I have come back from a brand that sells radio-control helicopter parts online. They want a mini digital tail servo for 450 and 500 class model helicopters. It sets the tail rotor's pitch and takes its orders only from the gyro. They expect to sell 10,000 a year. It is a premium product, and they will pay more per unit to avoid their two commonest returns, stripped gears and burnt-out motors.

What they need:

- At 4.8 V: 60° in 0.054 s unloaded, and 0.197 N·m at stall.
- The gyro's supply gives 8.4 W at most and cannot take current back.
- A steady 0.06 N·m (4 N on a 15 mm arm) for a whole flight at 45 °C.
- Pulses centred on 760 µs, 300 µs either way, up to 333 a second. Full pulse should give at least 50° each way.
- Upright mounting in a 36.3 × 15.7 mm frame cut-out, on four rubber grommets with 3.8 mm waists, 43.6 × 7.8 mm apart. There is 22 mm free below the frame plate.
- Side mounting on 3 mm screws 43.8 mm apart, whose height varies by 3 mm between frames.
- No more than 41 mm from the underside to the top of the arm, and no more than 32 g with its lead.
- The usual 25-tooth, 6 mm output spline, because buyers fit their own arms. The arm we supply should take the pushrod at several radii spanning 9 to 15 mm, and set within 2° of square at centre.
- A lead that reaches a gyro 120 mm away, with a three-way 2.54 mm servo plug, supply in the middle.

It flies in vibration and grass dust, but not in rain, and travels by parcel post. The gyro corrects all the time, so slack at the arm shows up as a wagging tail. The brand wants to replace stripped gears without unsoldering anything.

---

**What the motor has to deliver**

60° in 0.054 s is 1,111°/s, or 185 rpm. Stall is 0.197 N·m, which pulls 11.6 N at a 17 mm hole and 25.6 N at a 7.7 mm hole. The gyro reverses the servo constantly, so I want little rotor inertia. I take a coreless motor, whose rotor is a thin copper cup with no iron core. One of 12 × 13 mm gives 4.8 mN·m at stall and 16,500 rpm at 4.8 V.

Those figures fix a window for the gear ratio. I allow 4% of speed for drag, 6% of torque for lead and bridge, and 62% efficiency through four greased meshes. The ratio may then be at most 16,500 × 0.96 / 185 = 86, and at least 197 / (4.8 × 0.94 × 0.62) = 70. I settle on 9:33, 10:34, 12:32 and 12:30, which make 83.1.

Three meshes would lose less. But 0.4 module teeth leave room for only 2.5:1 at the output, so the other two would need about 5:1 each. A 45-tooth wheel on a nine-tooth pinion has a 13.5 mm pitch circle at module 0.3, and the gear room is 13.2 mm wide.

**Folding the train over the motor**

The cut-out limits the body to 36.3 mm. Laid out beside the motor, the output wheel, centre gears and outer gear need 6.3 + 8.4 + 6.6 + 5.3 = 26.6 mm. With the 12 mm motor that is 38.6 mm, before any walls. So the motor stands upright at one end under a deck and the gears run above it.

Two fixed pins carry three compound gears. Gear 1 sits low on the centre pin, gear 2 on the outer pin and gear 3 high on the centre pin. Gear 3's pinion points down to the output wheel. The outer pin is only 0.3 mm from the motor's axis, so it stands on a hood that covers the motor pinion. Without ears, tabs, output boss and label field, the case comes to 35.8 × 15.2 × 29.0 mm.

**Teeth that do not come back stripped**

Working forward from the motor with 0.887 per mesh, the stall torques are about 15, 44 and 105 mN·m on gears 1 to 3, and 0.233 N·m at the output. The third wheel takes 44.3 / 1.8 = 24.6 N on its teeth. With a form factor of about 0.4, the root stress is 24.6 / (1.8 × 0.3 × 0.4), or about 114 MPa. That is more than acetal can take, and well inside the yield of 7075-T6, about 500 MPa. In fatigue the alloy bears some 160 MPa, and hard anodising can halve that. The rated torque's 32 MPa passes, but stall does not, so the teeth's life under the gyro's hardest corrections has to be worked out before release.

The wheels of gears 1 to 3 are therefore hobbed aluminium, hard anodised, and pressed on hardened 42CrMo4 pinions. The two more heavily loaded aluminium wheels have 25° teeth for wider roots. The output gear works the same few teeth over and over, so it is steel. At this volume I have it metal injection moulded, because teeth, spline, stop lug and coupler slot then come in one piece. Only the thread and the two bearing seats are machined afterwards.

The pins are 1.5 mm hardened dowels, held at both ends. Held only in the deck, the centre pin would bend 46 × 4.25³ / (3 × 210,000 × 0.249) = 0.02 mm under the last mesh alone. That equals the whole backlash of the second mesh, or of the third. Brass bushes in the top cover hold the upper ends.

**The output shaft and its sensor**

I take the pushrod's pull at the top of the arm, 7.85 mm above the middle of the upper bearing. The middles of the two bearings are 6.85 mm apart. At 0.197 N·m on the inner hole the upper one sees 25.6 × 14.7 / 6.85 = 55 N, and about 64 N if the gear force adds fully. I use a 6 × 10 mm ball bearing there and a 5 × 8 mm one below. Each is pressed on crush ribs in the case and slides on the gear, so closing the case never loads the balls.

The lower bearing sits on a hollow post. The potentiometer lies under the deck, and its shaft comes up through that post. Fixing its shaft directly in the gear would pass the pushrod's side loads to it, so a small acetal coupler turns it instead. The sensor reads 200°. Full pulse gives 60° each way, and a lug on the gear meets shoulders in the cover at 90°, inside the sensor's range.

**Case, fixings and arm**

Three moulded PA6-GF30 pieces suit 10,000 a year. An aluminium case would shed heat better, but it has twice the density. The nylon parts weigh an estimated 7 g, so the servo would reach about 34 g, over the limit.

End ears with open 3.8 mm holes take the rubber grommets. Four side tabs have 3.5 × 7.2 mm slots, which give a 3 mm screw 4.2 mm of height adjustment. They span 50.2 mm and would not pass through a closed 36.3 mm cut-out, so the middle case is also moulded without them, by changing an insert in its mould. The joints are stepped against dust over most of their length, and the horn runs 0.3 mm above the output boss.

The horn has four arms. A quarter turn is 6.25 spline teeth, so each arm stands a quarter tooth off the last. The buyer gets 3.6° steps and cuts off the arms he does not need.

**Board, wires and heat**

The board lies under the motor and is soldered straight to its terminals. These are 0.8 and 1.2 mm thick, so the motor cannot go in reversed. Two pegs on the case enter notches in the board and clock both while the motor's glue cures. The bridge brakes the motor by shorting it, so nothing flows back to the gyro. No wire crosses a moving joint. The lead leaves through a rubber grommet squeezed between case and bottom cover.

I rate the servo at 0.066 N·m continuous. That needs 66 / (83.1 × 0.62) = 1.28 mN·m at the motor, or about 0.5 A. The warm winding then gives off some 0.95 W. At an estimated 60 K/W it runs 57 K over the air, so 102 °C on a 45 °C day, against its 125 °C limit. If the winding gets hot in a blocked linkage, the controller falls back to 0.5 A.

**Putting it together and opening it again**

Pins and potentiometer go into the middle case first, then motor and board as one unit. Gears 1 and 2 follow, then the lower bearing, the output gear and gear 3. A rim on the deck guides the top cover for about 1 mm before the pins reach their bushes. Four 22 mm screws from below clamp all three case pieces. For a gear repair the horn, screws and top cover come off, and the three compound gears and the output gear lift out with no solder joint touched. The motor pinion stays on its shaft under the hood. The motor is glued and soldered, so a burnt one or a stripped motor pinion means a new servo.

**Against the brief**

- Speed: 16,500 × 0.96 / 83.1 = 191 rpm, or 0.0525 s per 60°. The margin is about 3%; to be tested. Run-up from rest adds an estimated 0.006 s, so timed from standstill it is missed. I have to ask the brand how it times; if from rest, the ratio must drop to about 74.
- Stall torque: 0.233 N·m calculated against 0.197; to be tested, since it rests on the assumed efficiency.
- Supply: 1.75 A × 4.8 V = 8.4 W, with no margin; to be measured, as is the braking without return current.
- Steady load: rated 0.066 N·m against 0.06; the temperature is to be tested.
- Pulses and travel: 60° each way, met by design; the control loop is to be tested.
- Upright mounting: met on paper by the version without tabs, in a plate up to 1.2 mm thick; to be tried. Thicker ones fail the sum below, so the brand must tell me its plates' thickness, and for those the grommet's outer flange must be lower. The body clears the cut-out by 0.25 mm a side and the grommet holes match. The lead's grommet stands 0.9 mm out of the end wall, so the servo has to go in tilted, lead end first. From the far bottom edge to a point 7 mm up that end wall is √(35.6² + 7²) = 36.3 mm, which the cut-out just lets through, and the grommet ends 5.8 mm up, already below the plate. The version with tabs fits only a mount that opens at the side, with 3.0 mm between ears and tabs for plate and grommet. The brand would have two versions to stock, and has yet to be asked.
- Depth below the plate: 19.6 mm to the ears against 22, met.
- Side mounting: met by the version with tabs, with slots 43.8 mm apart and 4.2 mm of adjustment against 3.
- Height: 36.5 mm against 41, met.
- Mass: 27.4 g against 32, met; to be confirmed on the scales.
- Spline: 25 teeth on 5.9 mm, met. Arm: holes at 7.7, 10.8, 13.9 and 17.0 mm, set within 1.8°, met.
- Lead and plug: about 150 mm with the plug against 120, three-way, supply in the middle, met.
- Gear replacement without unsoldering: met for the three compound gears and the output gear, missed for the motor pinion. The motor must be clamped instead of glued, so that it comes out below with its board still soldered on and a new pinion can be pressed on. The clamp, its mass and heat path, a way to draw off the old pinion with only 0.2 mm beneath it, and the length of the sensor's wires have to be worked out.
- Dust, vibration and parcel drops: to be tested. Nothing but the lead's exit has a seal.
- Cost: not worked out.

Two weak spots remain. Free play at the horn is an estimated 1.15°: 0.5° from the teeth and 0.65° from pins and bearings. Tighter fits would risk binding after hardening and anodising. This stays open until the brand says how much slack a tail bears; for less, pins and pinions must be measured and paired. The deck joins the case wall through about 1.1 mm of nylon, and only 0.6 mm for a short length beside the motor, so I would look there first after a crash test. The stress in that neck is still to be calculated before the middle case is released.

The model that follows shows the version with tabs, and one setting leaves them off. It still has the motor glued in. Clamping it alters the middle case, so I hold back its release until that is drawn.

design.py (build123d, millimetres) builds the pieces and their assembly, and ends with product, the parts list, where each made piece names the folder of its shop programs. Its other words: bodies: what moves as one, the first standing still; joins: how the copies of a body hold; joints: a tree, each at 0 in the pose drawn; stops: copies that meet at the end of a range; couples: gears, screws, belts and cables; cables: drawn only; order: each copy with the way it comes from, and how far; show: about six seconds of the product at work; part_of: the larger machine; yearly: how many are made in a year; spec: the ratings, loads, sizes and flows of such a product; drives: what moves each axis; tools: tool points with their payload. Part 1 of 2:

FILE: design.py
"""Mini digital tail servo: coreless motor, four spur meshes, two ball bearings, potentiometer and four-arm horn."""
from math import acos, asin, atan2, cos, degrees, hypot, pi, radians, sin, tan
from typing import NamedTuple

from build123d import *


# ---------------------------------------------------------------- case, outside (heights from the underside)
CASE_L, CASE_W, CASE_H = 35.8, 15.2, 29.0
CORNER_R, EDGE_R, DRAFT = 0.8, 0.6, 0.5
UPPER_JOINT = 16.6
LOWER_JOINT = 3.2
SHOULDER_Z, SHOULDER_X, SHOULDER_END_Z = 28.3, 9.5, 25.3
HUMP_FOOT_Z, HUMP_FOOT, HUMP_TOP, HUMP_R = 25.6, (31.6, 13.9), (28.6, 12.9), 0.35
BOSS_D, BOSS_TOP, BOSS_R = 11.6, 30.5, 0.7
EAR_SPAN, EAR_Z, EAR_T, EAR_R, EAR_EDGE_R = 48.4, 19.6, 2.0, 0.4, 0.25
EAR_HOLES, EAR_HOLE_D, EAR_MOUTH = (43.6, 7.8), 3.8, 2.4
SIDE_TABS = True  # False draws the version for a closed cut-out, which the tabs would not pass
TAB_SPAN, TAB_T, TAB_Z, TAB_CORNER = 50.2, 1.8, 6.2, 1.2
TAB_R, TAB_GUSSET_L, TAB_GUSSET_H = 1.5, 4.0, 1.8
SLOT_PITCH, SLOT_Z, SLOT_W, SLOT_H, SLOT_R = 43.8, 11.5, 3.5, 7.2, 1.5
NOTCH_H, BOTTOM_R = 1.4, 0.3  # corner recesses for the screw heads, and the underside's edge
FIELD_X, FIELD_L, FIELD_H, FIELD_R = -6.9, 8.6, 0.4, 0.15  # the raised field on the hump, which carries the label
LABEL_L, LABEL_W, LABEL_T, LABEL_R = 7.6, 12.0, 0.2, 0.5
OUTPUT_X = 6.8

# ---------------------------------------------------------------- case, inside
WALL, LEAD_IN, SLIP, INSIDE_R = 1.1, 0.3, 0.05, 0.4
CRUSH, CRUSH_R = 0.1, 0.3  # crush ribs: their interference, which is also the play between them, and their radius
POST_RIBS, SEAT_RIBS = 8, 12
GEAR_ROOM = (33.6, 13.2)
MOTOR_ROOM = (33.2, 12.6)
SCREW_PITCH, SCREW_BOSS_R = (31.8, 11.2), 1.8
SCREW_D, SCREW_L, SCREW_HEAD_D, SCREW_HEAD_H = 1.7, 22.0, 3.2, 1.4
SCREW_CLEAR_D, SCREW_PILOT_D, SCREW_PILOT_TOP = 1.85, 1.52, 24.6  # with its draft the pilot is 0.8 to 0.9 d, for glass-filled nylon
DECK_UNDER, DECK_TOP = 16.2, 17.3
HAUNCH = 0.9  # under the deck's edge, which joins the walls below the top cover's rebate
RIM_TOP = 19.0  # the rim enters the top cover about 1 mm before the pins reach their bushes
FLOOR = 1.0
LIP_T, LIP_H, SIDE_LIP_L, END_LIP_L = 0.4, 0.5, 26.0, 5.0
RIB_T, RIB_L, RIB_X = 1.1, 2.0, 10.0
PEG_D, PEG_L, PEG_Y = 0.8, 1.2, 5.9
CRADLE_Z, CRADLE_CHEEK_L, GLUE_GAP = 10.0, 8.8, 0.07
HOOD_D, CHAMBER_D, CHAMBER_TOP, HOOD_TOP = 6.0, 4.1, 19.35, 20.05
PIN_BOSS_D, CENTRE_BOSS_TOP, OUTER_BOSS_TOP = 3.1, 18.8, 21.9
POST_BORE, POST_FOOT_D, POST_TOP = 3.35, 5.6, 22.3
SEAT_RING_D, SEAT_RING_Z, SHAFT_HOLE_D = 13.4, 26.75, 6.5
STOP_L, STOP_Y, STOP_Z = 1.8, 5.2, 24.65


# ---------------------------------------------------------------- gear train
class Gear(NamedTuple):
    module: float
    teeth: int
    shift: float
    topping: float = 0.0  # taken off the tip diameter, to leave a land on small pinions
    backlash: float = 0.01  # taken off each tooth's thickness
    angle: float = 20

    @property
    def pitch_d(self):
        return self.module * self.teeth

    @property
    def tip_d(self):
        return self.module * (self.teeth + 2 + 2 * self.shift) - self.topping

    @property
    def root_d(self):
        return self.module * (self.teeth - 2.5 + 2 * self.shift)


def mesh(module, pinion, wheel, shift, topping=0.0, angle=20, coat=0.0, backlash=0.02):
    """A pair that runs with this backlash once the wheel's teeth have grown by coat."""
    small = Gear(module, pinion, shift, topping, angle=angle)
    return small, Gear(module, wheel, -shift, backlash=backlash - small.backlash + coat, angle=angle)


def centres(pinion, wheel):
    return (pinion.pitch_d + wheel.pitch_d) / 2


ANODISED = 0.025  # what hard anodising adds to an aluminium tooth's thickness
WIDE_BACKLASH = 0.04  # for the motor, which has play in its seat, and for the output wheel, whose teeth stay as moulded
MOTOR_PINION, WHEEL_1 = mesh(0.3, 9, 33, 0.45, topping=0.07, coat=ANODISED, backlash=WIDE_BACKLASH)
# The two loaded aluminium wheels have 25 degree teeth, whose wide roots see 110 MPa at stall and 30 at the rated torque.
PINION_1, WHEEL_2 = mesh(0.3, 10, 34, 0.45, topping=0.08, angle=25, coat=ANODISED)
PINION_2, WHEEL_3 = mesh(0.3, 12, 32, 0.35, topping=0.04, angle=25, coat=ANODISED)
PINION_3, OUTPUT_WHEEL = mesh(0.4, 12, 30, 0.35, backlash=WIDE_BACKLASH)
# The moulds are corrected to hold these centres within 0.02. Free play at the horn: 0.5 degrees from the teeth, 0.65 from pins and bearings.
CENTRE_X = OUTPUT_X - centres(PINION_3, OUTPUT_WHEEL)
OUTER_X = CENTRE_X - centres(PINION_2, WHEEL_3)
MOTOR_X = CENTRE_X - centres(MOTOR_PINION, WHEEL_1)

PIN_D = 1.5  # h6; a snug fit in the bushes
# The gears' bores, +0.01/0, lose 0.013 at most to hardening, blacking and pressing. They are broached while soft, as no hone is so small
PIN_BORE = 1.53
END_PLAY, GEAR_GAP = 0.05, 0.2  # END_PLAY lies under each gear; each pin's stack has 0.2 in all
CENTRE_PIN_Z, CENTRE_PIN_L, OUTER_PIN_L = 16.8, 11.3, 8.0
PRESS, PIN_PRESS, HUB_PRESS = 0.03, 0.015, 0.01  # interference of a bush in the cover, a pin in the deck, and a knurled spigot in its wheel
BREAK, CHAMFER, FLARE = 0.1, 0.15, 30  # broken edges, the ends of small shafts, and the angle of a small bore's lead-in
MOTOR_PINION_Z, MOTOR_PINION_W, MOTOR_PINION_BORE = 17.2, 1.9, 1.0
WHEEL_HUB_D, WHEEL_RECESS_D = 5.6, 3.6
WHEEL_1_Z, WHEEL_1_W, WHEEL_1_BORE, WHEEL_1_H = 17.6, 1.2, 2.5, 2.35
GEAR_1_Z, PINION_1_W = CENTRE_BOSS_TOP + END_PLAY, 1.75
SPIGOT_1_L = WHEEL_1_Z + WHEEL_1_H - GEAR_1_Z
WHEEL_1_RECESS = (WHEEL_RECESS_D, GEAR_1_Z + BREAK - WHEEL_1_Z)  # diameter and depth
WHEEL_2_Z, WHEEL_2_W, WHEEL_2_BORE, WHEEL_2_H = 20.3, 1.05, 3.0, 3.95
PINION_2_Z, PINION_2_W = OUTER_BOSS_TOP + END_PLAY, 2.25
SPIGOT_2_L = WHEEL_2_Z + WHEEL_2_H - PINION_2_Z
WHEEL_2_RECESS = (WHEEL_RECESS_D, PINION_2_Z + BREAK - WHEEL_2_Z)
GEAR_3_Z = GEAR_1_Z + SPIGOT_1_L + PINION_1_W + END_PLAY
WHEEL_3_W, WHEEL_3_BORE, PINION_3_W, SPIGOT_3_L = 1.8, 4.0, 2.95, 1.85
BUSH_D, BUSH_L, BUSH_Z, BUSH_BOSS_D = 3.0, 1.55, 26.65, 5.0

# ---------------------------------------------------------------- output shaft
LOWER_BEARING, LOWER_BEARING_Z = (5.0, 8.0, 2.0), 20.2  # MR85: bore, outside, width
UPPER_BEARING, UPPER_BEARING_Z = (6.0, 10.0, 2.5), 26.8  # MR106
RACE_T, RELIEF_H = 0.5, 0.3
RING_PLAY, SHAFT_END_PLAY = 0.008, 0.15  # each bearing is fast in the case and slides on the output gear, so closing the case never loads its balls
SKIRT_D, NECK_D, OUTPUT_WHEEL_Z, OUTPUT_WHEEL_W = 9.8, 6.5, 21.8, 2.5
SPLINE_TEETH, SPLINE_D, SPLINE_ROOT_D = 25, 5.9, 5.4  # the 25-tooth, 6 mm servo spline
SPLINE_Z, SPLINE_TOP = 30.8, 33.5
SPLINE_GRIP = 0.02  # the horn's socket is this much smaller: a thumb pushes it on, and it cannot rock
HORN_SCREW_D, HORN_SCREW_PITCH, HORN_SCREW_L, HORN_SCREW_HEAD = 2.5, 0.45, 5.0, (5.2, 1.4)
TAP_DEPTH, TAP_DRILL_DEPTH = 4.9, 5.7
LUG_W, LUG_H, LUG_TIP = 1.5, 1.9, 6.2
COUPLER_L, COUPLER_W, COUPLER_H, COUPLER_FIT, COUPLER_RIB_PITCH = 5.0, 3.2, 1.6, 0.02, 1.4
GATE_FLAT = 0.5  # off one end of the coupler, so that its gate's vestige stands clear of the slot
COUPLER_Z = LOWER_BEARING_Z + LOWER_BEARING[2] + RELIEF_H
TRAVEL, COMMAND = 90, 60  # each way from centre: to the stops, and for a pulse 300 us off centre

# ---------------------------------------------------------------- horn
HORN_TURN = -41.5
HORN_TOP, HORN_T, HORN_EDGE_R = 35.9, 2.0, 0.3
ARM_TIP_R, ARM_ROOT, ARM_BLEND = 2.3, 4.4, 1.0
HORN_HOLE_D, HORN_HOLE_FIRST, HORN_HOLE_PITCH, HORN_HOLES = 1.5, 7.7, 3.1, 4
HORN_REACH = HORN_HOLE_FIRST + (HORN_HOLES - 1) * HORN_HOLE_PITCH
DOME_D, DOME_H, RING_D, RING_H, RECESS_D = 12.0, 0.2, 7.9, 0.6, 6.2
HUB_D, HUB_MOUTH_D, HORN_WEB, HORN_CLEAR_D = 9.2, 8.9, 0.9, 2.7

# ---------------------------------------------------------------- electrics
BOARD_T, BOARD_X0, BOARD_X1, BOARD_W, BOARD_TONGUE_W, BOARD_R = 0.8, -13.7, 15.4, 12.2, 6.8, 0.8
BOARD_Z = LOWER_JOINT - BOARD_T
KEY_NOTCH_L, KEY_NOTCH_R, KEY_PLAY = 1.8, 0.5, 0.1  # the notches that take the case's pegs
MOTOR_D, MOTOR_L, MOTOR_NOSE_D, MOTOR_NOSE_H = 12.0, 13.0, 4.2, 0.8
MOTOR_SHAFT_D, MOTOR_KNURL_D, MOTOR_KNURL_L = 1.0, 1.09, 1.6  # the knurl over its crests
MOTOR_CAP_D, MOTOR_CAP_H = 11.0, 0.4
MOTOR_PIN_DS, MOTOR_PIN_L, MOTOR_PIN_PITCH = (0.8, 1.2), 1.3, 8.4  # minus and plus: the plus terminal cannot enter the minus one's hole
MOTOR_HOLE_DS = tuple(d + 0.2 for d in MOTOR_PIN_DS)
POT_W, POT_H, POT_LUG_T, POT_COLLAR_D, POT_SHAFT_D, POT_FLATS = 9.6, 4.2, 0.6, 3.2, 2.5, 1.5
POT_Z, SENSOR_SWEEP = DECK_UNDER - POT_H, 200
POT_PIN_X, POT_PIN_PITCH, POT_PIN_L = -3.6, 2.4, 1.6
POT_SCREW_X, POT_SCREW_L = 13.6, 5.0
WIRE_HOLE_D, WIRE_PAD_PITCH, LEAD_PAD_X, SENSOR_PAD_X = 0.7, 2.0, 12.4, 0.2
WIRE_D, SENSOR_WIRE_D = 1.1, 0.7
SENSOR_LOOP_X, SENSOR_BEND_R = 7.5, 2.3
LEAD_Z = LOWER_JOINT + 0.6
LEAD_NOTCH, GROMMET_RIM, GROMMET_FLANGE_T = (5.0, 2.8), 0.6, 0.9
GROMMET_WAIST = tuple(size + 0.3 for size in LEAD_NOTCH)  # closing the case squeezes its wall by a fifth, onto the wires
PAD_X, PAD_L, PAD_W, PAD_T, PAD_R = 7.6, 7.0, 10.0, 2.0, 1.0
PLUG_L, PLUG_W, PLUG_T, PLUG_KEY, PLUG_PITCH, PLUG_PIN = 14.0, 7.9, 2.6, 0.6, 2.54, 0.64  # JR-type servo plug
CONTACT_X, CONTACT_L, CONTACT_W = 1.0, 12.0, 1.4
# The middle wire of the 150 mm lead, outside the case: x, y, z, heading and fall.
LEAD_PATH = [(19.2, 0, LEAD_Z, 0, 0), (23.4, -1.9, 2.7, -48, 0.3), (26, -6, 1.4, -58, 0.2), (31.4, -9.6, 0.7, 0, 0), (37.6, -6, 0.7, 50, 0),
             (50, 11, 0.7, 56, 0), (62, 29, 0.7, 56, 0), (76, 36.5, 0.7, 0, 0), (93, 19.5, 0.9, -90, 0), (93, -8, PLUG_T / 2, -90, 0)]

FROM_BASE = (Align.CENTER, Align.CENTER, Align.MIN)
FROM_TOP = (Align.CENTER, Align.CENTER, Align.MAX)
FROM_END = (Align.MIN, Align.CENTER, Align.CENTER)
SLOPE = tan(radians(DRAFT))
WAIST = 2 * (UPPER_JOINT - LOWER_JOINT) * SLOPE  # what draft takes off the case's length and width at the lower joint
TRAY_ROOM = tuple(size + 2 * (DECK_UNDER - LOWER_JOINT) * SLOPE for size in MOTOR_ROOM)
GROMMET_X = TRAY_ROOM[0] / 2 - GROMMET_FLANGE_T - SLIP
GROMMET_GAP = (CASE_L - WAIST - TRAY_ROOM[0]) / 2 + 2 * SLIP
SCREW_PLACES = [(sx * SCREW_PITCH[0] / 2, sy * SCREW_PITCH[1] / 2) for sx in (-1, 1) for sy in (-1, 1)]
MOTOR_PINS = [(MOTOR_X, side * MOTOR_PIN_PITCH / 2) for side in (-1, 1)]
LEAD_PADS = [(LEAD_PAD_X, k * WIRE_PAD_PITCH) for k in (-1, 0, 1)]
SENSOR_PADS = [(SENSOR_PAD_X, k * WIRE_PAD_PITCH) for k in (-1, 0, 1)]


def level(z):
    return Plane.XY.offset(z)


def polar(radius, angle):
    return radius * cos(angle), radius * sin(angle)


def tooth_outline(gear):
    """Involute teeth with rounded roots, the first on +X."""
    base = gear.pitch_d / 2 * cos(radians(gear.angle))
    root, tip = gear.root_d / 2, gear.tip_d / 2
    foot = root + gear.module / 4
    thickness = gear.module * (pi / 2 + 2 * gear.shift * tan(radians(gear.angle))) - gear.backlash

    def involute(radius):
        return tan(acos(base / radius)) - acos(base / radius)

    def half(radius):
        return thickness / gear.pitch_d + involute(gear.pitch_d / 2) - involute(max(radius, base))

    start, step = max(foot, base), 2 * pi / gear.teeth
    with BuildSketch(mode=Mode.PRIVATE) as outline:
        with BuildLine(mode=Mode.PRIVATE) as tooth:
            for side in (-1, 1):
                ThreePointArc(*[polar(r, side * half(r)) for r in (start, (start + tip) / 2, tip)])
                if foot < base:
                    Line(polar(foot, side * half(foot)), polar(base, side * half(base)))
            ThreePointArc(polar(tip, -half(tip)), (tip, 0), polar(tip, half(tip)))
            ThreePointArc(polar(foot, half(foot)), polar(root, step / 2), polar(foot, step - half(foot)))
        make_face([edge.rotate(Axis.Z, degrees(k * step)) for k in range(gear.teeth) for edge in tooth.edges()])
    return outline.sketch


def spline_corners(grip=0.0):
    """The serration's corners: flat tips and roots, straight flanks."""
    step, tip, root = 2 * pi / SPLINE_TEETH, (SPLINE_D - grip) / 2, (SPLINE_ROOT_D - grip) / 2
    return [polar(r, (k + share) * step) for k in range(SPLINE_TEETH) for r, share in ((root, -0.38), (tip, -0.12), (tip, 0.12), (root, 0.38))]


def turned(points):
    """The half section of a round piece, from (radius, height) corners."""
    with BuildSketch(Plane.XZ, mode=Mode.PRIVATE) as section:
        with BuildLine():
            Polyline(*points, close=True)
        make_face()
    return section.sketch


def mouth_d(d, lead_in=LEAD_IN, angle=FLARE):
    return d + 2 * lead_in * tan(radians(angle))


def bore(d, z0, z1):
    """The half section of a through bore with a lead-in at both ends."""
    r, rim = d / 2, mouth_d(d) / 2
    return turned([(0, z0), (rim, z0), (r, z0 + LEAD_IN), (r, z1 - LEAD_IN), (rim, z1), (0, z1)])


def seat(d, mouth, floor, lead_in=LEAD_IN, angle=45):
    """The half section of a blind seat with a lead-in at its mouth."""
    r, way = d / 2, 1 if floor > mouth else -1
    return turned([(0, mouth), (mouth_d(d, lead_in, angle) / 2, mouth), (r, mouth + way * lead_in), (r, floor), (0, floor)])


def end_chamfer(d, top):
    """The half section that chamfers the upper ends of teeth of tip diameter d, so that they slide into mesh."""
    return turned([(d / 2 - LEAD_IN, top), (d / 2 + BREAK, top), (d / 2 + BREAK, top - LEAD_IN - BREAK)])


def ribbed_seat(d, ribs, mouth, floor):
    """A moulded seat, open downward, for a steel ring of diameter d: clear of it, but for the ribs that the ring crushes."""
    crest, ramp = (d - CRUSH) / 2, mouth + LEAD_IN + CRUSH
    with BuildPart(mode=Mode.PRIVATE) as hole:
        with BuildSketch(level(mouth)):
            Circle((d + CRUSH) / 2)
            with PolarLocations(crest + CRUSH_R, ribs):
                Circle(CRUSH_R, mode=Mode.SUBTRACT)
        extrude(amount=floor - mouth)
        revolve(turned([(0, mouth), (d / 2 + LEAD_IN, mouth), (d / 2 - CRUSH, ramp), (0, ramp)]), Axis.Z)
    return hole.part


def room_outline(size, z, inset=0.0):
    """The inside of a case part at height z, with a screw boss in each corner."""
    with BuildSketch(level(z), mode=Mode.PRIVATE) as room:
        Rectangle(size[0] - 2 * inset, size[1] - 2 * inset)
        add(corner_outline(0, SCREW_BOSS_R + inset), mode=Mode.SUBTRACT)
        fillet(room.vertices().filter_by(lambda v: max(abs(v.X) - size[0] / 2, abs(v.Y) - size[1] / 2) > -inset - SLIP), INSIDE_R)
    return room.sketch


def drafted_room(size, z0, z1, inset=0.0, draft=DRAFT):
    """That inside from z0 up to z1, narrowing with its draft."""
    with BuildPart(mode=Mode.PRIVATE) as room:
        loft([room_outline(size, z0, inset), room_outline(size, z1, inset + (z1 - z0) * tan(radians(draft)))], ruled=True)
    return room.part


def corner_outline(z, radius):
    """The four corners of the case, each rounded about its screw."""
    reach = 2.0
    with BuildSketch(level(z), mode=Mode.PRIVATE) as corners:
        with GridLocations(SCREW_PITCH[0] + reach, SCREW_PITCH[1] + reach, 2, 2):
            RectangleRounded(reach + 2 * radius, reach + 2 * radius, radius)
    return corners.sketch


def shoulder_outline(drop=0.0):
    """The top cover seen from the side, its roof lowered by drop."""
    fall = (SHOULDER_Z - SHOULDER_END_Z) / (CASE_L / 2 - SHOULDER_X)
    end = CASE_L / 2 + 1
    with BuildSketch(Plane.XZ, mode=Mode.PRIVATE) as side:
        with BuildLine():
            Polyline((-end, 0), (end, 0), (end, SHOULDER_END_Z - fall - drop), (SHOULDER_X, SHOULDER_Z - drop),
                     (-SHOULDER_X, SHOULDER_Z - drop), (-end, SHOULDER_END_Z - fall - drop), close=True)
        make_face()
    return side.sketch


def lip_outline(grow=0.0):
    """The bottom cover's lips: one along each side, one across the motor end."""
    with BuildSketch(level(LOWER_JOINT), mode=Mode.PRIVATE) as lips:
        with GridLocations(0, TRAY_ROOM[1] + LIP_T, 1, 2):
            Rectangle(SIDE_LIP_L + 2 * grow, LIP_T + 2 * grow)
        with Locations((-(TRAY_ROOM[0] + LIP_T) / 2, 0)):
            Rectangle(LIP_T + 2 * grow, END_LIP_L + 2 * grow)
    return lips.sketch


def tab_slots():
    """The mounting slots of the side tabs, on the case's middle plane."""
    with BuildSketch(Plane.XZ, mode=Mode.PRIVATE) as slots:
        with Locations((-SLOT_PITCH / 2, SLOT_Z), (SLOT_PITCH / 2, SLOT_Z)):
            RectangleRounded(SLOT_W, SLOT_H, SLOT_R)
    return slots.sketch


def lead_notch():
    """The grommet's seat in the end wall."""
    with BuildSketch(Plane.YZ.offset(MOTOR_ROOM[0] / 2 - 0.5), mode=Mode.PRIVATE) as notch:
        with Locations((0, LEAD_Z)):
            RectangleRounded(*LEAD_NOTCH, 0.5)
    return notch.sketch


def make_top_cover():
    with BuildPart() as cover:
        # shell with sloping shoulders; the mould parts at the ears' underside
        with BuildSketch(level(EAR_Z)) as plan:
            RectangleRounded(CASE_L, CASE_W, CORNER_R)
        extrude(plan.sketch, CASE_H - EAR_Z, taper=DRAFT)
        extrude(shoulder_outline(), CASE_W, both=True, mode=Mode.INTERSECT)
        roof = cover.faces().filter_by(lambda f: f.normal_at().Z > 0.5)
        fillet([e for e in roof.edges() if abs(e.center().Y) > 1 or abs(e.center().X) > SHOULDER_X + 1], EDGE_R)
        extrude(plan.sketch, UPPER_JOINT - EAR_Z)
        # gear hump, label field and output boss
        with BuildPart() as hump:
            with BuildSketch(level(HUMP_FOOT_Z)):
                RectangleRounded(*HUMP_FOOT, CORNER_R / 2)
            with BuildSketch(level(CASE_H)):
                RectangleRounded(*HUMP_TOP, CORNER_R / 2)
            loft(ruled=True)
            fillet(hump.edges().group_by(Axis.Z)[-1], HUMP_R)
        with BuildPart() as field:
            with BuildSketch(level(CASE_H - HUMP_R)), Locations((FIELD_X, 0)):
                Rectangle(FIELD_L, HUMP_TOP[1])
            extrude(amount=HUMP_R + FIELD_H, taper=3)
            fillet(field.edges().group_by(Axis.Z)[-1], FIELD_R)
        with BuildSketch(level(CASE_H)), Locations((OUTPUT_X, 0)):
            Circle(BOSS_D / 2)
        extrude(amount=BOSS_TOP - CASE_H, taper=2)
        fillet(cover.edges().group_by(Axis.Z)[-1], BOSS_R)
        # end ears, each with two open holes for rubber mounting grommets
        with BuildPart() as ears:
            with BuildSketch(level(EAR_Z)):
                RectangleRounded(EAR_SPAN, CASE_W, EAR_R)
            extrude(amount=EAR_T, taper=DRAFT)
            fillet(ears.edges().group_by(Axis.Z)[-1], EAR_EDGE_R)
        with BuildSketch(level(EAR_Z)):
            with GridLocations(*EAR_HOLES, 2, 2):
                Circle(EAR_HOLE_D / 2)
            with GridLocations(EAR_SPAN, EAR_HOLES[1], 2, 2):
                Rectangle(EAR_SPAN - EAR_HOLES[0], EAR_MOUTH)
        extrude(amount=EAR_T, mode=Mode.SUBTRACT)
        # gear room, which follows shoulders and hump
        with BuildPart(mode=Mode.SUBTRACT):
            add(drafted_room(GEAR_ROOM, UPPER_JOINT, CASE_H))
            extrude(shoulder_outline(WALL), CASE_W, both=True, mode=Mode.INTERSECT)
            with BuildSketch(level(HUMP_FOOT_Z - WALL)):
                RectangleRounded(HUMP_TOP[0] - WALL, HUMP_TOP[1] - WALL, 2 * CORNER_R)
            extrude(amount=CASE_H - HUMP_FOOT_Z, taper=8)
        # bearing ring, bush bosses and the two stop shoulders
        with BuildSketch(level(SEAT_RING_Z)):
            with Locations((OUTPUT_X, 0)):
                Circle(SEAT_RING_D / 2)
            with Locations((CENTRE_X, 0), (OUTER_X, 0)):
                Circle(BUSH_BOSS_D / 2)
        extrude(amount=CASE_H - WALL - SEAT_RING_Z)
        with BuildSketch(level(STOP_Z)), Locations((OUTPUT_X - (LUG_W + STOP_L) / 2, 0)):
            Rectangle(STOP_L, GEAR_ROOM[1] + WALL / 2)
            Rectangle(STOP_L, 2 * STOP_Y, mode=Mode.SUBTRACT)
        extrude(amount=SHOULDER_Z - WALL - STOP_Z)
        # seats for the upper bearing and the bushes, pilot holes for the case screws
        bearing_top = UPPER_BEARING_Z + UPPER_BEARING[2]
        with BuildPart(mode=Mode.PRIVATE) as bearing_seat:
            add(ribbed_seat(UPPER_BEARING[1], SEAT_RIBS, SEAT_RING_Z, bearing_top))
            with Locations((0, 0, bearing_top)):
                Cylinder(UPPER_BEARING[1] / 2 - RACE_T, RELIEF_H, align=FROM_BASE)
                Cylinder(SHAFT_HOLE_D / 2, BOSS_TOP - bearing_top, align=FROM_BASE)
        with BuildPart(mode=Mode.PRIVATE) as bush_seat:
            revolve(seat(BUSH_D, SEAT_RING_Z, BUSH_Z + BUSH_L, angle=FLARE), Axis.Z)
        with BuildPart(mode=Mode.PRIVATE) as pilot:
            revolve(turned([(0, UPPER_JOINT), (SCREW_CLEAR_D / 2, UPPER_JOINT), (SCREW_PILOT_D / 2, UPPER_JOINT + LEAD_IN),
                            (SCREW_PILOT_D / 2 - (SCREW_PILOT_TOP - UPPER_JOINT) * SLOPE, SCREW_PILOT_TOP), (0, SCREW_PILOT_TOP)]), Axis.Z)
        with Locations((OUTPUT_X, 0)):
            add(bearing_seat.part, mode=Mode.SUBTRACT)
        with Locations((CENTRE_X, 0), (OUTER_X, 0)):
            add(bush_seat.part, mode=Mode.SUBTRACT)
        with Locations(*SCREW_PLACES):
            add(pilot.part, mode=Mode.SUBTRACT)
    return cover.part


def pinion_chamber():
    """The motor's nose seat and, above it, the room of its pinion under the hood."""
    nose_top = DECK_UNDER + MOTOR_NOSE_H + BREAK
    with BuildPart(mode=Mode.PRIVATE) as chamber:
        with Locations((MOTOR_X, 0, DECK_UNDER)):
            Cylinder((MOTOR_NOSE_D + SLIP) / 2, nose_top - DECK_UNDER, align=FROM_BASE)
        with Locations((MOTOR_X, 0, nose_top)):
            Cone(CHAMBER_D / 2, CHAMBER_D / 2 - 0.13, CHAMBER_TOP - nose_top, align=FROM_BASE)
    return chamber.part


def make_middle_case():
    depth = UPPER_JOINT - LOWER_JOINT
    with BuildPart() as case:
        with BuildSketch(level(UPPER_JOINT)):
            RectangleRounded(CASE_L, CASE_W, CORNER_R)
        extrude(amount=-depth, taper=DRAFT)
        # four slotted side tabs, flush with the broad faces, each with a gusset below
        if SIDE_TABS:
            with BuildPart():
                with BuildSketch(level(UPPER_JOINT)), GridLocations(0, CASE_W - TAB_T, 1, 2):
                    Rectangle(TAB_SPAN + TAB_T, TAB_T)
                extrude(amount=-depth, taper=DRAFT)
                root, tip = CASE_L / 2 - WALL, TAB_SPAN / 2
                with BuildSketch(Plane.XZ) as tab:
                    with BuildLine():
                        Polyline((root, UPPER_JOINT), (tip - TAB_CORNER, UPPER_JOINT), (tip, UPPER_JOINT - TAB_CORNER),
                                 (tip - (UPPER_JOINT - TAB_CORNER - TAB_Z) * SLOPE, TAB_Z), (root + TAB_GUSSET_L, TAB_Z), (root, TAB_Z - TAB_GUSSET_H), close=True)
                    make_face()
                    fillet(tab.vertices().group_by(Axis.Y)[1], TAB_R)
                    mirror(about=Plane.YZ)
                extrude(amount=CASE_W, both=True, mode=Mode.INTERSECT)
            extrude(tab_slots(), CASE_W, both=True, mode=Mode.SUBTRACT)
        # gear deck, with the rim that guides and locates the top cover
        neck = SLIP + (RIM_TOP - LEAD_IN - UPPER_JOINT) * SLOPE
        loft([room_outline(GEAR_ROOM, UPPER_JOINT, SLIP), room_outline(GEAR_ROOM, RIM_TOP - LEAD_IN, neck),
              room_outline(GEAR_ROOM, RIM_TOP, neck + LEAD_IN)], ruled=True)
        add(drafted_room(GEAR_ROOM, DECK_TOP, RIM_TOP, WALL, draft=-DRAFT), mode=Mode.SUBTRACT)
        # motor room, less the deck's haunch, the motor's cradle, the sensor's screw boss and two ribs that guide the sensor and back the board
        with BuildPart(mode=Mode.SUBTRACT):
            add(drafted_room(TRAY_ROOM, LOWER_JOINT, DECK_UNDER))
            with BuildSketch(level(DECK_UNDER)):
                Rectangle(*(size - 2 * HAUNCH for size in MOTOR_ROOM))
            extrude(amount=LOWER_JOINT - DECK_UNDER, taper=-45, mode=Mode.INTERSECT)
            with Locations(*[(x, y, DECK_UNDER) for x, y in SCREW_PLACES]):
                Cone(SCREW_BOSS_R, SCREW_BOSS_R + HAUNCH, HAUNCH, align=FROM_TOP, mode=Mode.SUBTRACT)
            with BuildSketch(level(DECK_UNDER)), Locations((MOTOR_X, 0)):
                Circle(MOTOR_D / 2 + WALL)
                Rectangle(CRADLE_CHEEK_L, MOTOR_D + 2 * WALL)
            extrude(amount=CRADLE_Z - DECK_UNDER, taper=DRAFT, mode=Mode.SUBTRACT)
            with BuildSketch(level(DECK_UNDER)):
                with Locations((RIB_X, 0)), GridLocations(0, POT_W + 2 * SLIP + RIB_L, 1, 2):
                    Rectangle(RIB_T, RIB_L)
            extrude(amount=LOWER_JOINT - DECK_UNDER, taper=DRAFT, mode=Mode.SUBTRACT)
            with BuildSketch(level(DECK_UNDER)):
                with Locations((POT_SCREW_X, 0)):
                    Circle(SCREW_BOSS_R)
                    Rectangle(CASE_L / 2 - POT_SCREW_X, RIB_T, align=(Align.MIN, Align.CENTER))
            extrude(amount=POT_Z + POT_LUG_T - DECK_UNDER, taper=DRAFT, mode=Mode.SUBTRACT)
        pocket = MOTOR_D / 2 + GLUE_GAP
        with Locations((MOTOR_X, 0, CRADLE_Z)):
            Cone(pocket + (DECK_UNDER - CRADLE_Z) * SLOPE, pocket, DECK_UNDER - CRADLE_Z, align=FROM_BASE, mode=Mode.SUBTRACT)
            Cone(pocket + LEAD_IN, pocket, 2 * LEAD_IN, align=FROM_BASE, mode=Mode.SUBTRACT)
        # hood over the motor pinion, cut back to let gear 1 down, with the outer pin's boss on it
        with BuildPart():
            with BuildSketch(level(DECK_TOP)), Locations((MOTOR_X, 0)):
                Circle(HOOD_D / 2)
            extrude(amount=HOOD_TOP - DECK_TOP, taper=2)
            with Locations((OUTER_X, 0, HOOD_TOP)):
                Cylinder(PIN_BOSS_D / 2, OUTER_BOSS_TOP - HOOD_TOP, align=FROM_BASE)
            with Locations((CENTRE_X, 0, DECK_TOP)):
                sweep_r = (WHEEL_1.tip_d + GEAR_GAP) / 2 + SLIP
                Cone(sweep_r, sweep_r + (OUTER_BOSS_TOP - DECK_TOP) * SLOPE, OUTER_BOSS_TOP - DECK_TOP, align=FROM_BASE, mode=Mode.SUBTRACT)
        add(pinion_chamber(), mode=Mode.SUBTRACT)
        with Locations((CENTRE_X, 0, DECK_TOP)):
            Cylinder(PIN_BOSS_D / 2, CENTRE_BOSS_TOP - DECK_TOP, align=FROM_BASE)
        # blind holes into which the gear pins are pressed
        for x, mouth, floor in ((CENTRE_X, CENTRE_BOSS_TOP, CENTRE_PIN_Z), (OUTER_X, OUTER_BOSS_TOP, HOOD_TOP)):
            with BuildPart(mode=Mode.PRIVATE) as pin_hole:
                revolve(seat(PIN_D - PIN_PRESS, mouth, floor, angle=FLARE), Axis.Z)
            with Locations((x, 0)):
                add(pin_hole.part, mode=Mode.SUBTRACT)
        # hollow post: the lower bearing on its crush ribs outside, the sensor's collar and shaft inside
        journal, hole = LOWER_BEARING[0] / 2, POST_BORE / 2
        with BuildPart(mode=Mode.PRIVATE) as post:
            with BuildSketch(level(LOWER_BEARING_Z)):
                Circle(journal - CRUSH / 2)
                with PolarLocations(journal + CRUSH / 2 - CRUSH_R, POST_RIBS):
                    Circle(CRUSH_R)
            extrude(amount=POST_TOP - LOWER_BEARING_Z)
            revolve(turned([(journal - LEAD_IN, POST_TOP), (journal + CRUSH, POST_TOP), (journal + CRUSH, POST_TOP - LEAD_IN - CRUSH)]), Axis.Z, mode=Mode.SUBTRACT)
            revolve(turned([(0, DECK_TOP), (POST_FOOT_D / 2 + SLIP, DECK_TOP), (POST_FOOT_D / 2, LOWER_BEARING_Z), (0, LOWER_BEARING_Z)]), Axis.Z)
        with Locations((OUTPUT_X, 0)):
            add(post.part)
        with Locations((OUTPUT_X, 0, DECK_UNDER)):
            Cone(hole, hole - 2 * (POST_TOP - DECK_UNDER) * SLOPE, POST_TOP - DECK_UNDER, align=FROM_BASE, mode=Mode.SUBTRACT)
            Cone(hole + CHAMFER, hole - CHAMFER, 2 * CHAMFER, align=FROM_BASE, mode=Mode.SUBTRACT)
        # screw holes, rebates for the bottom cover's lips and the lead's notch
        with Locations(*[(x, y, LOWER_JOINT) for x, y in SCREW_PLACES]):
            Cone(SCREW_CLEAR_D / 2 + depth * SLOPE, SCREW_CLEAR_D / 2, depth, align=FROM_BASE, mode=Mode.SUBTRACT)
        with Locations((POT_SCREW_X, 0, POT_Z + POT_LUG_T)):
            Cone(SCREW_PILOT_D / 2, SCREW_PILOT_D / 2 - POT_SCREW_L * SLOPE, POT_SCREW_L, align=FROM_BASE, mode=Mode.SUBTRACT)
            Cone(SCREW_CLEAR_D / 2, SCREW_PILOT_D / 2 - SLIP, LEAD_IN, align=FROM_BASE, mode=Mode.SUBTRACT)
        extrude(lip_outline(SLIP), LIP_H + BREAK, mode=Mode.SUBTRACT)
        extrude(lead_notch(), 2 * WALL, mode=Mode.SUBTRACT)
        # a peg under each rib clocks the board, and with it the motor
        with BuildPart(mode=Mode.PRIVATE) as peg:
            revolve(turned([(0, 0), (PEG_D / 2, 0), (PEG_D / 2, LEAD_IN - PEG_L), (PEG_D / 2 - CHAMFER, -PEG_L), (0, -PEG_L)]), Axis.Z)
        with Locations((RIB_X, -PEG_Y, LOWER_JOINT), (RIB_X, PEG_Y, LOWER_JOINT)):
            add(peg.part)
    return case.part


def make_bottom_cover():
    with BuildPart() as tray:
        with BuildSketch(level(LOWER_JOINT)):
            RectangleRounded(CASE_L - WAIST, CASE_W - WAIST, CORNER_R)
        extrude(amount=-LOWER_JOINT, taper=DRAFT)
        fillet(tray.edges().group_by(Axis.Z)[0], BOTTOM_R)
        # corner recesses for the screw heads
        extrude(corner_outline(0, SCREW_HEAD_D / 2 + BREAK), NOTCH_H, mode=Mode.SUBTRACT)
        with Locations(*SCREW_PLACES):
            Cylinder(SCREW_CLEAR_D / 2, LOWER_JOINT, align=FROM_BASE, mode=Mode.SUBTRACT)
        # board room, stepped in round the recesses; lips; the lead's notch
        extrude(room_outline(TRAY_ROOM, LOWER_JOINT), BOARD_Z - BREAK - LOWER_JOINT, mode=Mode.SUBTRACT)
        with BuildSketch(level(FLOOR)):
            Rectangle(*TRAY_ROOM)
            add(corner_outline(0, SCREW_HEAD_D / 2 + FLOOR), mode=Mode.SUBTRACT)
        extrude(amount=BOARD_Z - FLOOR, mode=Mode.SUBTRACT)
        extrude(lip_outline(), LIP_H)
        chamfer(tray.edges().group_by(Axis.Z)[-1], BREAK)
        extrude(lead_notch(), 2 * WALL, mode=Mode.SUBTRACT)
    return tray.part


def make_horn():
    """Stands on the mouth of its spline socket, arms along X and Y."""
    top = HORN_TOP - SPLINE_Z
    socket = SPLINE_TOP - SPLINE_Z
    with BuildPart() as horn:
        with BuildSketch(level(top - HORN_T)) as star:
            with BuildSketch(mode=Mode.PRIVATE) as arm:
                lean = atan2(ARM_ROOT, HORN_REACH - ARM_ROOT) - asin(ARM_TIP_R / hypot(ARM_ROOT, HORN_REACH - ARM_ROOT))
                x, y = HORN_REACH + ARM_TIP_R * sin(lean), ARM_TIP_R * cos(lean)
                with BuildLine():
                    Polyline((x, y), (ARM_ROOT, ARM_ROOT), (0, 0), (ARM_ROOT, -ARM_ROOT), (x, -y))
                    ThreePointArc((x, -y), (HORN_REACH + ARM_TIP_R, 0), (x, y))
                make_face()
            with PolarLocations(0, 4):
                add(arm.sketch)
            fillet(star.vertices().filter_by(lambda v: abs(v.X) < 2 * ARM_ROOT and abs(v.Y) < 2 * ARM_ROOT), ARM_BLEND)
        extrude(amount=HORN_T)
        fillet(horn.edges().group_by(Axis.Z)[-1], HORN_EDGE_R)
        with PolarLocations(HORN_HOLE_FIRST + (HORN_HOLES - 1) * HORN_HOLE_PITCH / 2, 4), GridLocations(HORN_HOLE_PITCH, 0, HORN_HOLES, 1):
            Cylinder(HORN_HOLE_D / 2, top, align=FROM_BASE, mode=Mode.SUBTRACT)
        # hub below; above, a low dome and the rim of the screw's recess
        Cone(HUB_MOUTH_D / 2, HUB_D / 2, top - HORN_T, align=FROM_BASE)
        with Locations((0, 0, top)):
            Cone(DOME_D / 2, RECESS_D / 2, DOME_H, align=FROM_BASE)
            Cylinder(RING_D / 2, RING_H, align=FROM_BASE)
        fillet(horn.edges().group_by(Axis.Z)[-1], HORN_EDGE_R)
        with Locations((0, 0, socket + HORN_WEB)):
            Cylinder(RECESS_D / 2, top, align=FROM_BASE, mode=Mode.SUBTRACT)
        Cylinder(HORN_CLEAR_D / 2, top, align=FROM_BASE, mode=Mode.SUBTRACT)
        # socket for the 25-tooth, 6 mm servo spline
        with BuildSketch():
            Polygon(*spline_corners(SPLINE_GRIP), align=None)
        extrude(amount=socket, mode=Mode.SUBTRACT)
        Cone(SPLINE_D / 2 + BREAK, SPLINE_ROOT_D / 2 - BREAK, LEAD_IN + CHAMFER, align=FROM_BASE, mode=Mode.SUBTRACT)
    return horn.part


def make_label():
    with BuildPart() as label:
        with BuildSketch():
            RectangleRounded(LABEL_L, LABEL_W, LABEL_R)
        extrude(amount=LABEL_T)
    return label.part


def make_motor_pinion():
    with BuildPart() as pinion:
        extrude(tooth_outline(MOTOR_PINION), MOTOR_PINION_W)
        revolve(end_chamfer(MOTOR_PINION.tip_d, MOTOR_PINION_W), Axis.Z, mode=Mode.SUBTRACT)
        revolve(seat(MOTOR_PINION_BORE, 0, MOTOR_PINION_W, angle=FLARE), Axis.Z, mode=Mode.SUBTRACT)
    return pinion.part


def stepped_pinion(gear, width, wheel_bore, spigot):
    """A hardened pinion that runs on a gear pin; it stands on the knurled spigot that is pressed into its wheel."""
    r = (wheel_bore + HUB_PRESS) / 2
    with BuildPart() as pinion:
        revolve(turned([(0, 0), (r - BREAK / 2, 0), (r, CHAMFER), (r, spigot), (0, spigot)]), Axis.Z)
        with BuildSketch(level(spigot)):
            add(tooth_outline(gear))
        extrude(amount=width)
        revolve(end_chamfer(gear.tip_d, spigot + width), Axis.Z, mode=Mode.SUBTRACT)
        revolve(bore(PIN_BORE, 0, spigot + width), Axis.Z, mode=Mode.SUBTRACT)
    return pinion.part


def make_first_pinion():
    return stepped_pinion(PINION_1, PINION_1_W, WHEEL_1_BORE, SPIGOT_1_L)


def make_second_pinion():
    return stepped_pinion(PINION_2, PINION_2_W, WHEEL_2_BORE, SPIGOT_2_L)


def make_third_pinion():
    return stepped_pinion(PINION_3, PINION_3_W, WHEEL_3_BORE, SPIGOT_3_L)


def hubbed_wheel(gear, width, height, bore_d, recess):
    """A wheel whose recessed hub stands over its pin's boss."""
    with BuildPart() as wheel:
        Cylinder(WHEEL_HUB_D / 2, height, align=FROM_BASE)
        chamfer(wheel.edges().group_by(Axis.Z)[-1], 2 * BREAK)
        extrude(tooth_outline(gear), width)
        revolve(seat(bore_d, height, 0, angle=FLARE), Axis.Z, mode=Mode.SUBTRACT)
        revolve(seat(recess[0], 0, recess[1], angle=FLARE), Axis.Z, mode=Mode.SUBTRACT)
    return wheel.part


def make_first_wheel():
    return hubbed_wheel(WHEEL_1, WHEEL_1_W, WHEEL_1_H, WHEEL_1_BORE, WHEEL_1_RECESS)


def make_second_wheel():
    return hubbed_wheel(WHEEL_2, WHEEL_2_W, WHEEL_2_H, WHEEL_2_BORE, WHEEL_2_RECESS)


def make_third_wheel():
    with BuildPart() as wheel:
        extrude(tooth_outline(WHEEL_3), WHEEL_3_W)
        revolve(bore(WHEEL_3_BORE, 0, WHEEL_3_W), Axis.Z, mode=Mode.SUBTRACT)
    return wheel.part


def on_shaft(z):
    """A height in the product, measured from the output gear's underside."""
    return z - LOWER_BEARING_Z


# Metal injection moulded in steel with its stop lug, since no hob is fine enough for the spline
def output_blank(stock):
    """The output gear as moulded, with stock left on its two bearing seats."""
    journal, shoulder = (UPPER_BEARING[0] - RING_PLAY) / 2 + stock, on_shaft(UPPER_BEARING_Z) - SHAFT_END_PLAY + stock
    wheel, journal_top = on_shaft(OUTPUT_WHEEL_Z), on_shaft(UPPER_BEARING_Z) + UPPER_BEARING[2]
    with BuildPart() as gear:
        # skirt, neck, journal for the upper bearing and the shank under the spline
        revolve(turned([(0, 0), (SKIRT_D / 2 - BREAK, 0), (SKIRT_D / 2, BREAK), (SKIRT_D / 2, wheel), (NECK_D / 2, wheel),
                        (NECK_D / 2, shoulder), (journal, shoulder), (journal, journal_top),
                        (SPLINE_D / 2 + 0.01, journal_top + RELIEF_H), (SPLINE_D / 2 + 0.01, on_shaft(SPLINE_Z) - END_PLAY),
                        (0, on_shaft(SPLINE_Z) - END_PLAY)]), Axis.Z)
        with BuildSketch(level(wheel)):
            add(tooth_outline(OUTPUT_WHEEL))
        extrude(amount=OUTPUT_WHEEL_W)
        with BuildSketch(level(on_shaft(SPLINE_TOP))):
            Polygon(*spline_corners(), align=None)
        extrude(amount=SPLINE_Z - END_PLAY - SPLINE_TOP)
        revolve(end_chamfer(SPLINE_D, on_shaft(SPLINE_TOP)), Axis.Z, mode=Mode.SUBTRACT)
        # the lug that meets the top cover's stop shoulders
        with Locations((0, 0, wheel + OUTPUT_WHEEL_W)):
            Box(LUG_TIP, LUG_W, LUG_H, align=(Align.MIN, Align.CENTER, Align.MIN))
        # seat of the lower bearing, relief for its inner ring and the coupler's slot
        revolve(seat(LOWER_BEARING[1] + RING_PLAY - 2 * stock, 0, LOWER_BEARING[2] - stock, LEAD_IN + stock), Axis.Z, mode=Mode.SUBTRACT)
        Cylinder(LOWER_BEARING[1] / 2 - RACE_T, on_shaft(COUPLER_Z), align=FROM_BASE, mode=Mode.SUBTRACT)
        with BuildSketch(level(on_shaft(COUPLER_Z))):
            SlotOverall(COUPLER_L, COUPLER_W)
        extrude(amount=COUPLER_H, mode=Mode.SUBTRACT)
    return gear.part


def make_output_gear():
    top, core = on_shaft(SPLINE_TOP), (HORN_SCREW_D - HORN_SCREW_PITCH) / 2
    with BuildPart() as gear:
        add(output_blank(stock=0))
        # tapped hole for the horn screw
        revolve(turned([(0, top), (HORN_SCREW_D / 2 + BREAK, top), (HORN_SCREW_D / 2, top - BREAK), (HORN_SCREW_D / 2, top - TAP_DEPTH),
                        (core, top - TAP_DEPTH), (core, top - TAP_DRILL_DEPTH), (0, top - TAP_DRILL_DEPTH - 0.36 * core)]), Axis.Z, mode=Mode.SUBTRACT)
    return gear.part


def flatted(d, flats):
    """A round with two flats, which lie along X."""
    with BuildSketch(mode=Mode.PRIVATE) as section:
        Circle(d / 2)
        Rectangle(d, flats, mode=Mode.INTERSECT)
    return section.sketch


def make_coupler():
    """Keyed in the output gear's slot and on the flats of the sensor's shaft; crush ribs take the play out of both."""
    with BuildPart() as coupler:
        with BuildSketch():
            SlotOverall(COUPLER_L + COUPLER_FIT, COUPLER_W + COUPLER_FIT)
            with Locations((COUPLER_L / 2, 0)):
                Rectangle(2 * GATE_FLAT, COUPLER_W, mode=Mode.SUBTRACT)
            with GridLocations(COUPLER_RIB_PITCH, COUPLER_W + CRUSH - 2 * CRUSH_R, 2, 2):
                Circle(CRUSH_R)
            add(flatted(POT_SHAFT_D + LEAD_IN, POT_FLATS + CRUSH), mode=Mode.SUBTRACT)
            with GridLocations(COUPLER_RIB_PITCH, POT_FLATS - CRUSH + 2 * CRUSH_R, 2, 2):
                Circle(CRUSH_R)
        extrude(amount=COUPLER_H)
        # lead-in toward the gear's slot; the sensor's shaft has its own
        with BuildSketch():
            SlotOverall(COUPLER_L + 2 * (COUPLER_H - LEAD_IN), COUPLER_W + 2 * (COUPLER_H - LEAD_IN))
        extrude(amount=COUPLER_H, taper=45, mode=Mode.INTERSECT)
    return coupler.part


def make_pin_bush():
    """Knurled outside, and pressed into the top cover; its bore is sized to the pin."""
    with BuildPart() as bush:
        Cylinder((BUSH_D + PRESS) / 2, BUSH_L, align=FROM_BASE)
        chamfer(bush.edges().group_by(Axis.Z)[-1], CHAMFER)
        revolve(seat(PIN_D, 0, BUSH_L), Axis.Z, mode=Mode.SUBTRACT)
    return bush.part


def wire_slot():
    with BuildSketch(mode=Mode.PRIVATE) as slot:
        SlotOverall(3 * WIRE_D - BREAK, WIRE_D - BREAK)
    return slot.sketch


def make_grommet():
    """Lies along Z: inner flange, waist, outer flange; the three wires pass side by side."""
    flange = [size + 2 * GROMMET_RIM for size in LEAD_NOTCH]
    with BuildPart() as grommet:
        with BuildSketch():
            RectangleRounded(*GROMMET_WAIST, 0.5)
        extrude(amount=GROMMET_FLANGE_T + GROMMET_GAP)
        with BuildSketch(level(0), level(GROMMET_FLANGE_T + GROMMET_GAP)):
            RectangleRounded(*flange, 0.8)
        extrude(amount=GROMMET_FLANGE_T)
        fillet(grommet.edges().group_by(Axis.Z)[-1], 0.5)
        extrude(wire_slot(), 2 * GROMMET_FLANGE_T + GROMMET_GAP, mode=Mode.SUBTRACT)
    return grommet.part


def make_board_pad():
    """Foam, squeezed between the bottom cover and the board."""
    with BuildPart() as pad:
        with BuildSketch():
            RectangleRounded(PAD_L, PAD_W, PAD_R)
        extrude(amount=PAD_T)
    return pad.part


def board_outline():
    shoulder = SCREW_PITCH[0] / 2 - SCREW_BOSS_R - 0.4
    with BuildSketch(mode=Mode.PRIVATE) as outline:
        with Locations((BOARD_X0, 0)):
            Rectangle(shoulder - BOARD_X0, BOARD_W, align=(Align.MIN, Align.CENTER))
            Rectangle(BOARD_X1 - BOARD_X0, BOARD_TONGUE_W, align=(Align.MIN, Align.CENTER))
        fillet(outline.vertices(), BOARD_R)
        with Locations((RIB_X, 0)), GridLocations(0, 2 * (PEG_Y - PEG_D / 2 - KEY_PLAY) + KEY_NOTCH_L, 1, 2):
            RectangleRounded(KEY_NOTCH_L, KEY_NOTCH_L, KEY_NOTCH_R, mode=Mode.SUBTRACT)
    return outline.sketch


def make_control_board():
    with BuildPart() as board:
        extrude(board_outline(), BOARD_T)
        for place, hole_d in zip(MOTOR_PINS, MOTOR_HOLE_DS):
            with Locations(place):
                Cylinder(hole_d / 2, BOARD_T, align=FROM_BASE, mode=Mode.SUBTRACT)
        with Locations(*LEAD_PADS, *SENSOR_PADS):
            Cylinder(WIRE_HOLE_D / 2, BOARD_T, align=FROM_BASE, mode=Mode.SUBTRACT)
    return board.part


# ---------------------------------------------------------------- bought parts
def make_motor_stator():
    """Can, fixed magnet and terminals; stands on its plastic brush cap, which keeps the can off the board's copper."""
    r, shaft, can, cap = MOTOR_D / 2, MOTOR_SHAFT_D / 2 + 0.02, 0.7, 1.6
    magnet_r, magnet_z = 4.3, 3.6
    with BuildPart() as stator:
        revolve(turned([(0, 0), (MOTOR_CAP_D / 2, 0), (MOTOR_CAP_D / 2, MOTOR_CAP_H), (r, MOTOR_CAP_H),
                        (r, MOTOR_L - LEAD_IN), (r - LEAD_IN, MOTOR_L), (MOTOR_NOSE_D / 2, MOTOR_L),
                        (MOTOR_NOSE_D / 2, MOTOR_L + MOTOR_NOSE_H - LEAD_IN), (MOTOR_NOSE_D / 2 - LEAD_IN, MOTOR_L + MOTOR_NOSE_H),
                        (shaft, MOTOR_L + MOTOR_NOSE_H), (shaft, magnet_z), (magnet_r, magnet_z), (magnet_r, MOTOR_L - can),
                        (r - can, MOTOR_L - can), (r - can, cap), (0, cap)]), Axis.Z)
        for (_, y), pin_d in zip(MOTOR_PINS, MOTOR_PIN_DS):
            with Locations((0, y)):
                Cylinder(pin_d / 2, MOTOR_PIN_L, align=FROM_TOP)
    return stator.part


def make_motor_rotor():
    """Shaft with its knurled end, commutator disc and the self-supporting winding cup."""
    shaft, tip = MOTOR_SHAFT_D / 2, MOTOR_PINION_Z + MOTOR_PINION_W - LOWER_JOINT
    cup_in, cup_out, cup_top, disc = 4.55, 5.05, 11.8, (2.5, 3.3)
    with BuildPart() as rotor:
        revolve(turned([(0, 1.65), (1.0, 1.65), (1.0, disc[0]), (cup_out, disc[0]), (cup_out, cup_top), (cup_in, cup_top), (cup_in, disc[1]),
                        (shaft, disc[1]), (shaft, tip - BREAK), (shaft - BREAK, tip), (0, tip)]), Axis.Z)
        with Locations((0, 0, tip - 2 * BREAK)):
            Cylinder(MOTOR_KNURL_D / 2, MOTOR_KNURL_L, align=FROM_TOP)
    return rotor.part

def make_potentiometer():
    """Square body with a locating collar, a screw lug and three terminals."""
    lug = POT_SCREW_X - OUTPUT_X
    with BuildPart() as pot:
        with BuildSketch():
            RectangleRounded(POT_W, POT_W, 0.8)
        extrude(amount=POT_H)
        with BuildSketch():
            with Locations((lug / 2, 0)):
                SlotCenterToCenter(lug, 2 * SCREW_BOSS_R)
            with Locations((lug, 0)):
                Circle(SCREW_CLEAR_D / 2, mode=Mode.SUBTRACT)
        extrude(amount=POT_LUG_T)
        with Locations((0, 0, POT_H)):
            Cylinder(POT_COLLAR_D / 2, 1.0, align=FROM_BASE)
        with Locations((0, 0, POT_H / 2)):
            Cylinder(POT_SHAFT_D / 2 + 0.02, POT_H, align=FROM_BASE, mode=Mode.SUBTRACT)
        with Locations((POT_PIN_X, 0)), GridLocations(0, POT_PIN_PITCH, 1, 3):
            Box(0.4, 0.8, POT_PIN_L, align=FROM_TOP)
    return pot.part


def make_potentiometer_shaft():
    flats_z, tip = POST_TOP - POT_Z, COUPLER_Z + COUPLER_H - CHAMFER - POT_Z
    with BuildPart() as shaft:
        with BuildSketch(level(flats_z)):
            add(flatted(POT_SHAFT_D, POT_FLATS))
        extrude(amount=tip - flats_z)
        chamfer(shaft.edges().group_by(Axis.Z)[-1], LEAD_IN)
        with Locations((0, 0, flats_z)):
            Cylinder(POT_SHAFT_D / 2, flats_z - POT_H / 2 - END_PLAY, align=FROM_TOP)
    return shaft.part


def bearing_ring(size, outer):
    """One ring of a ball bearing; the inner one carries the band of balls and cage."""
    inside, outside, width = size[0] / 2, size[1] / 2, size[2]
    with BuildPart() as ring:
        if outer:
            revolve(turned([(outside - RACE_T, 0), (outside - BREAK, 0), (outside, BREAK), (outside, width - BREAK),
                            (outside - BREAK, width), (outside - RACE_T, width)]), Axis.Z)
        else:
            band = outside - RACE_T - 0.02
            revolve(turned([(inside, BREAK), (inside + BREAK, 0), (inside + RACE_T, 0), (inside + RACE_T, RELIEF_H), (band, RELIEF_H),
                            (band, width - RELIEF_H), (inside + RACE_T, width - RELIEF_H), (inside + RACE_T, width),
                            (inside + BREAK, width), (inside, width - BREAK)]), Axis.Z)
    return ring.part


def make_upper_outer_ring():
    return bearing_ring(UPPER_BEARING, outer=True)


def make_upper_inner_ring():
    return bearing_ring(UPPER_BEARING, outer=False)


def make_lower_outer_ring():
    return bearing_ring(LOWER_BEARING, outer=True)


def make_lower_inner_ring():
    return bearing_ring(LOWER_BEARING, outer=False)


def dowel(length):
    with BuildPart() as pin:
        Cylinder(PIN_D / 2, length, align=FROM_BASE)
        chamfer(pin.edges().filter_by(GeomType.CIRCLE), CHAMFER)
    return pin.part


def make_centre_pin():
    return dowel(CENTRE_PIN_L)


def make_outer_pin():
    return dowel(OUTER_PIN_L)


def cross_screw(d, length, head_d, head_h, point):
    """A cross-recessed screw with a rounded head; point is the length of its tapered tip."""
    with BuildPart() as screw:
        Cylinder(head_d / 2, head_h, align=FROM_BASE)
        fillet(screw.edges().group_by(Axis.Z)[-1], 0.6 * head_h)
        revolve(turned([(0, 0), (d / 2, 0), (d / 2, point - length), (max(d / 2 - point, 0.15), -length), (0, -length)]), Axis.Z)
        with BuildSketch(Plane.XZ, Plane.YZ):
            with Locations((0, head_h)):
                Trapezoid(0.56 * head_d, 0.75 * head_h, 60, rotation=180, align=(Align.CENTER, Align.MIN))
        extrude(amount=0.06 * head_d, both=True, mode=Mode.SUBTRACT)
    return screw.part


def make_case_screw():
    return cross_screw(SCREW_D, SCREW_L, SCREW_HEAD_D, SCREW_HEAD_H, 0.8 * SCREW_D)


def make_sensor_screw():
    return cross_screw(SCREW_D, POT_SCREW_L, SCREW_HEAD_D, SCREW_HEAD_H, 0.8 * SCREW_D)


def make_horn_screw():
    return cross_screw(HORN_SCREW_D, HORN_SCREW_L, *HORN_SCREW_HEAD, 0.3)


def make_plug():
    """The housing: three sockets at 2.54 pitch, keyed by two chamfered edges. Lies along +X from the wires' entry."""
    with BuildPart() as plug:
        Box(PLUG_L, PLUG_W, PLUG_T, align=(Align.MIN, Align.CENTER, Align.MIN))
        chamfer(plug.edges().filter_by(Axis.X).group_by(Axis.Z)[-1], PLUG_KEY)
        with Locations((0, 0, PLUG_T / 2)), GridLocations(0, PLUG_PITCH, 1, 3):
            Box(CONTACT_X + CONTACT_L, CONTACT_W, CONTACT_W, align=FROM_END, mode=Mode.SUBTRACT)
            Box(PLUG_L, PLUG_PIN + LEAD_IN, PLUG_PIN + LEAD_IN, align=FROM_END, mode=Mode.SUBTRACT)
        with Locations((PLUG_L / 2, 0, PLUG_T)), GridLocations(0, PLUG_PITCH, 1, 3):
            Box(PLUG_L / 4, CONTACT_W - 2 * BREAK, PLUG_T / 2, mode=Mode.SUBTRACT)
    return plug.part


def make_plug_contact():
    """A crimped socket for a 0.64 square pin."""
    with BuildPart() as contact:
        Box(CONTACT_L, CONTACT_W, CONTACT_W, align=FROM_END)
        with Locations((CONTACT_L / 3, 0, 0)):
            Box(CONTACT_L, PLUG_PIN, PLUG_PIN, align=FROM_END, mode=Mode.SUBTRACT)
    return contact.part


def meshing(pinion, wheel, toward, wheel_turn=0):
    """The turn of a pinion that lies in the direction toward from its wheel."""
    return toward + 180 + 180 / pinion.teeth - (wheel_turn - toward) * wheel.teeth / pinion.teeth


def lead_wire(k):
    """Wire k (-1, 0, 1) of the lead, from its pad through the grommet to its socket in the plug."""
    points = [["case", [*LEAD_PADS[k + 1], LEAD_Z], [1, 0, 0]], ["case", [GROMMET_X, k * WIRE_D, LEAD_Z], [1, 0, 0]]]
    for place in LEAD_PATH:
        x, y, z, heading, fall = place
        along = polar(1, radians(heading))
        aside = k * (PLUG_PITCH if place is LEAD_PATH[-1] else WIRE_D)
        points.append(["case", [x - aside * along[1], y + aside * along[0], z], [*along, -fall]])
    return points + [["case", [x - aside * along[1] + CONTACT_X * along[0], y + aside * along[0] + CONTACT_X * along[1], z], [*along, 0]]]
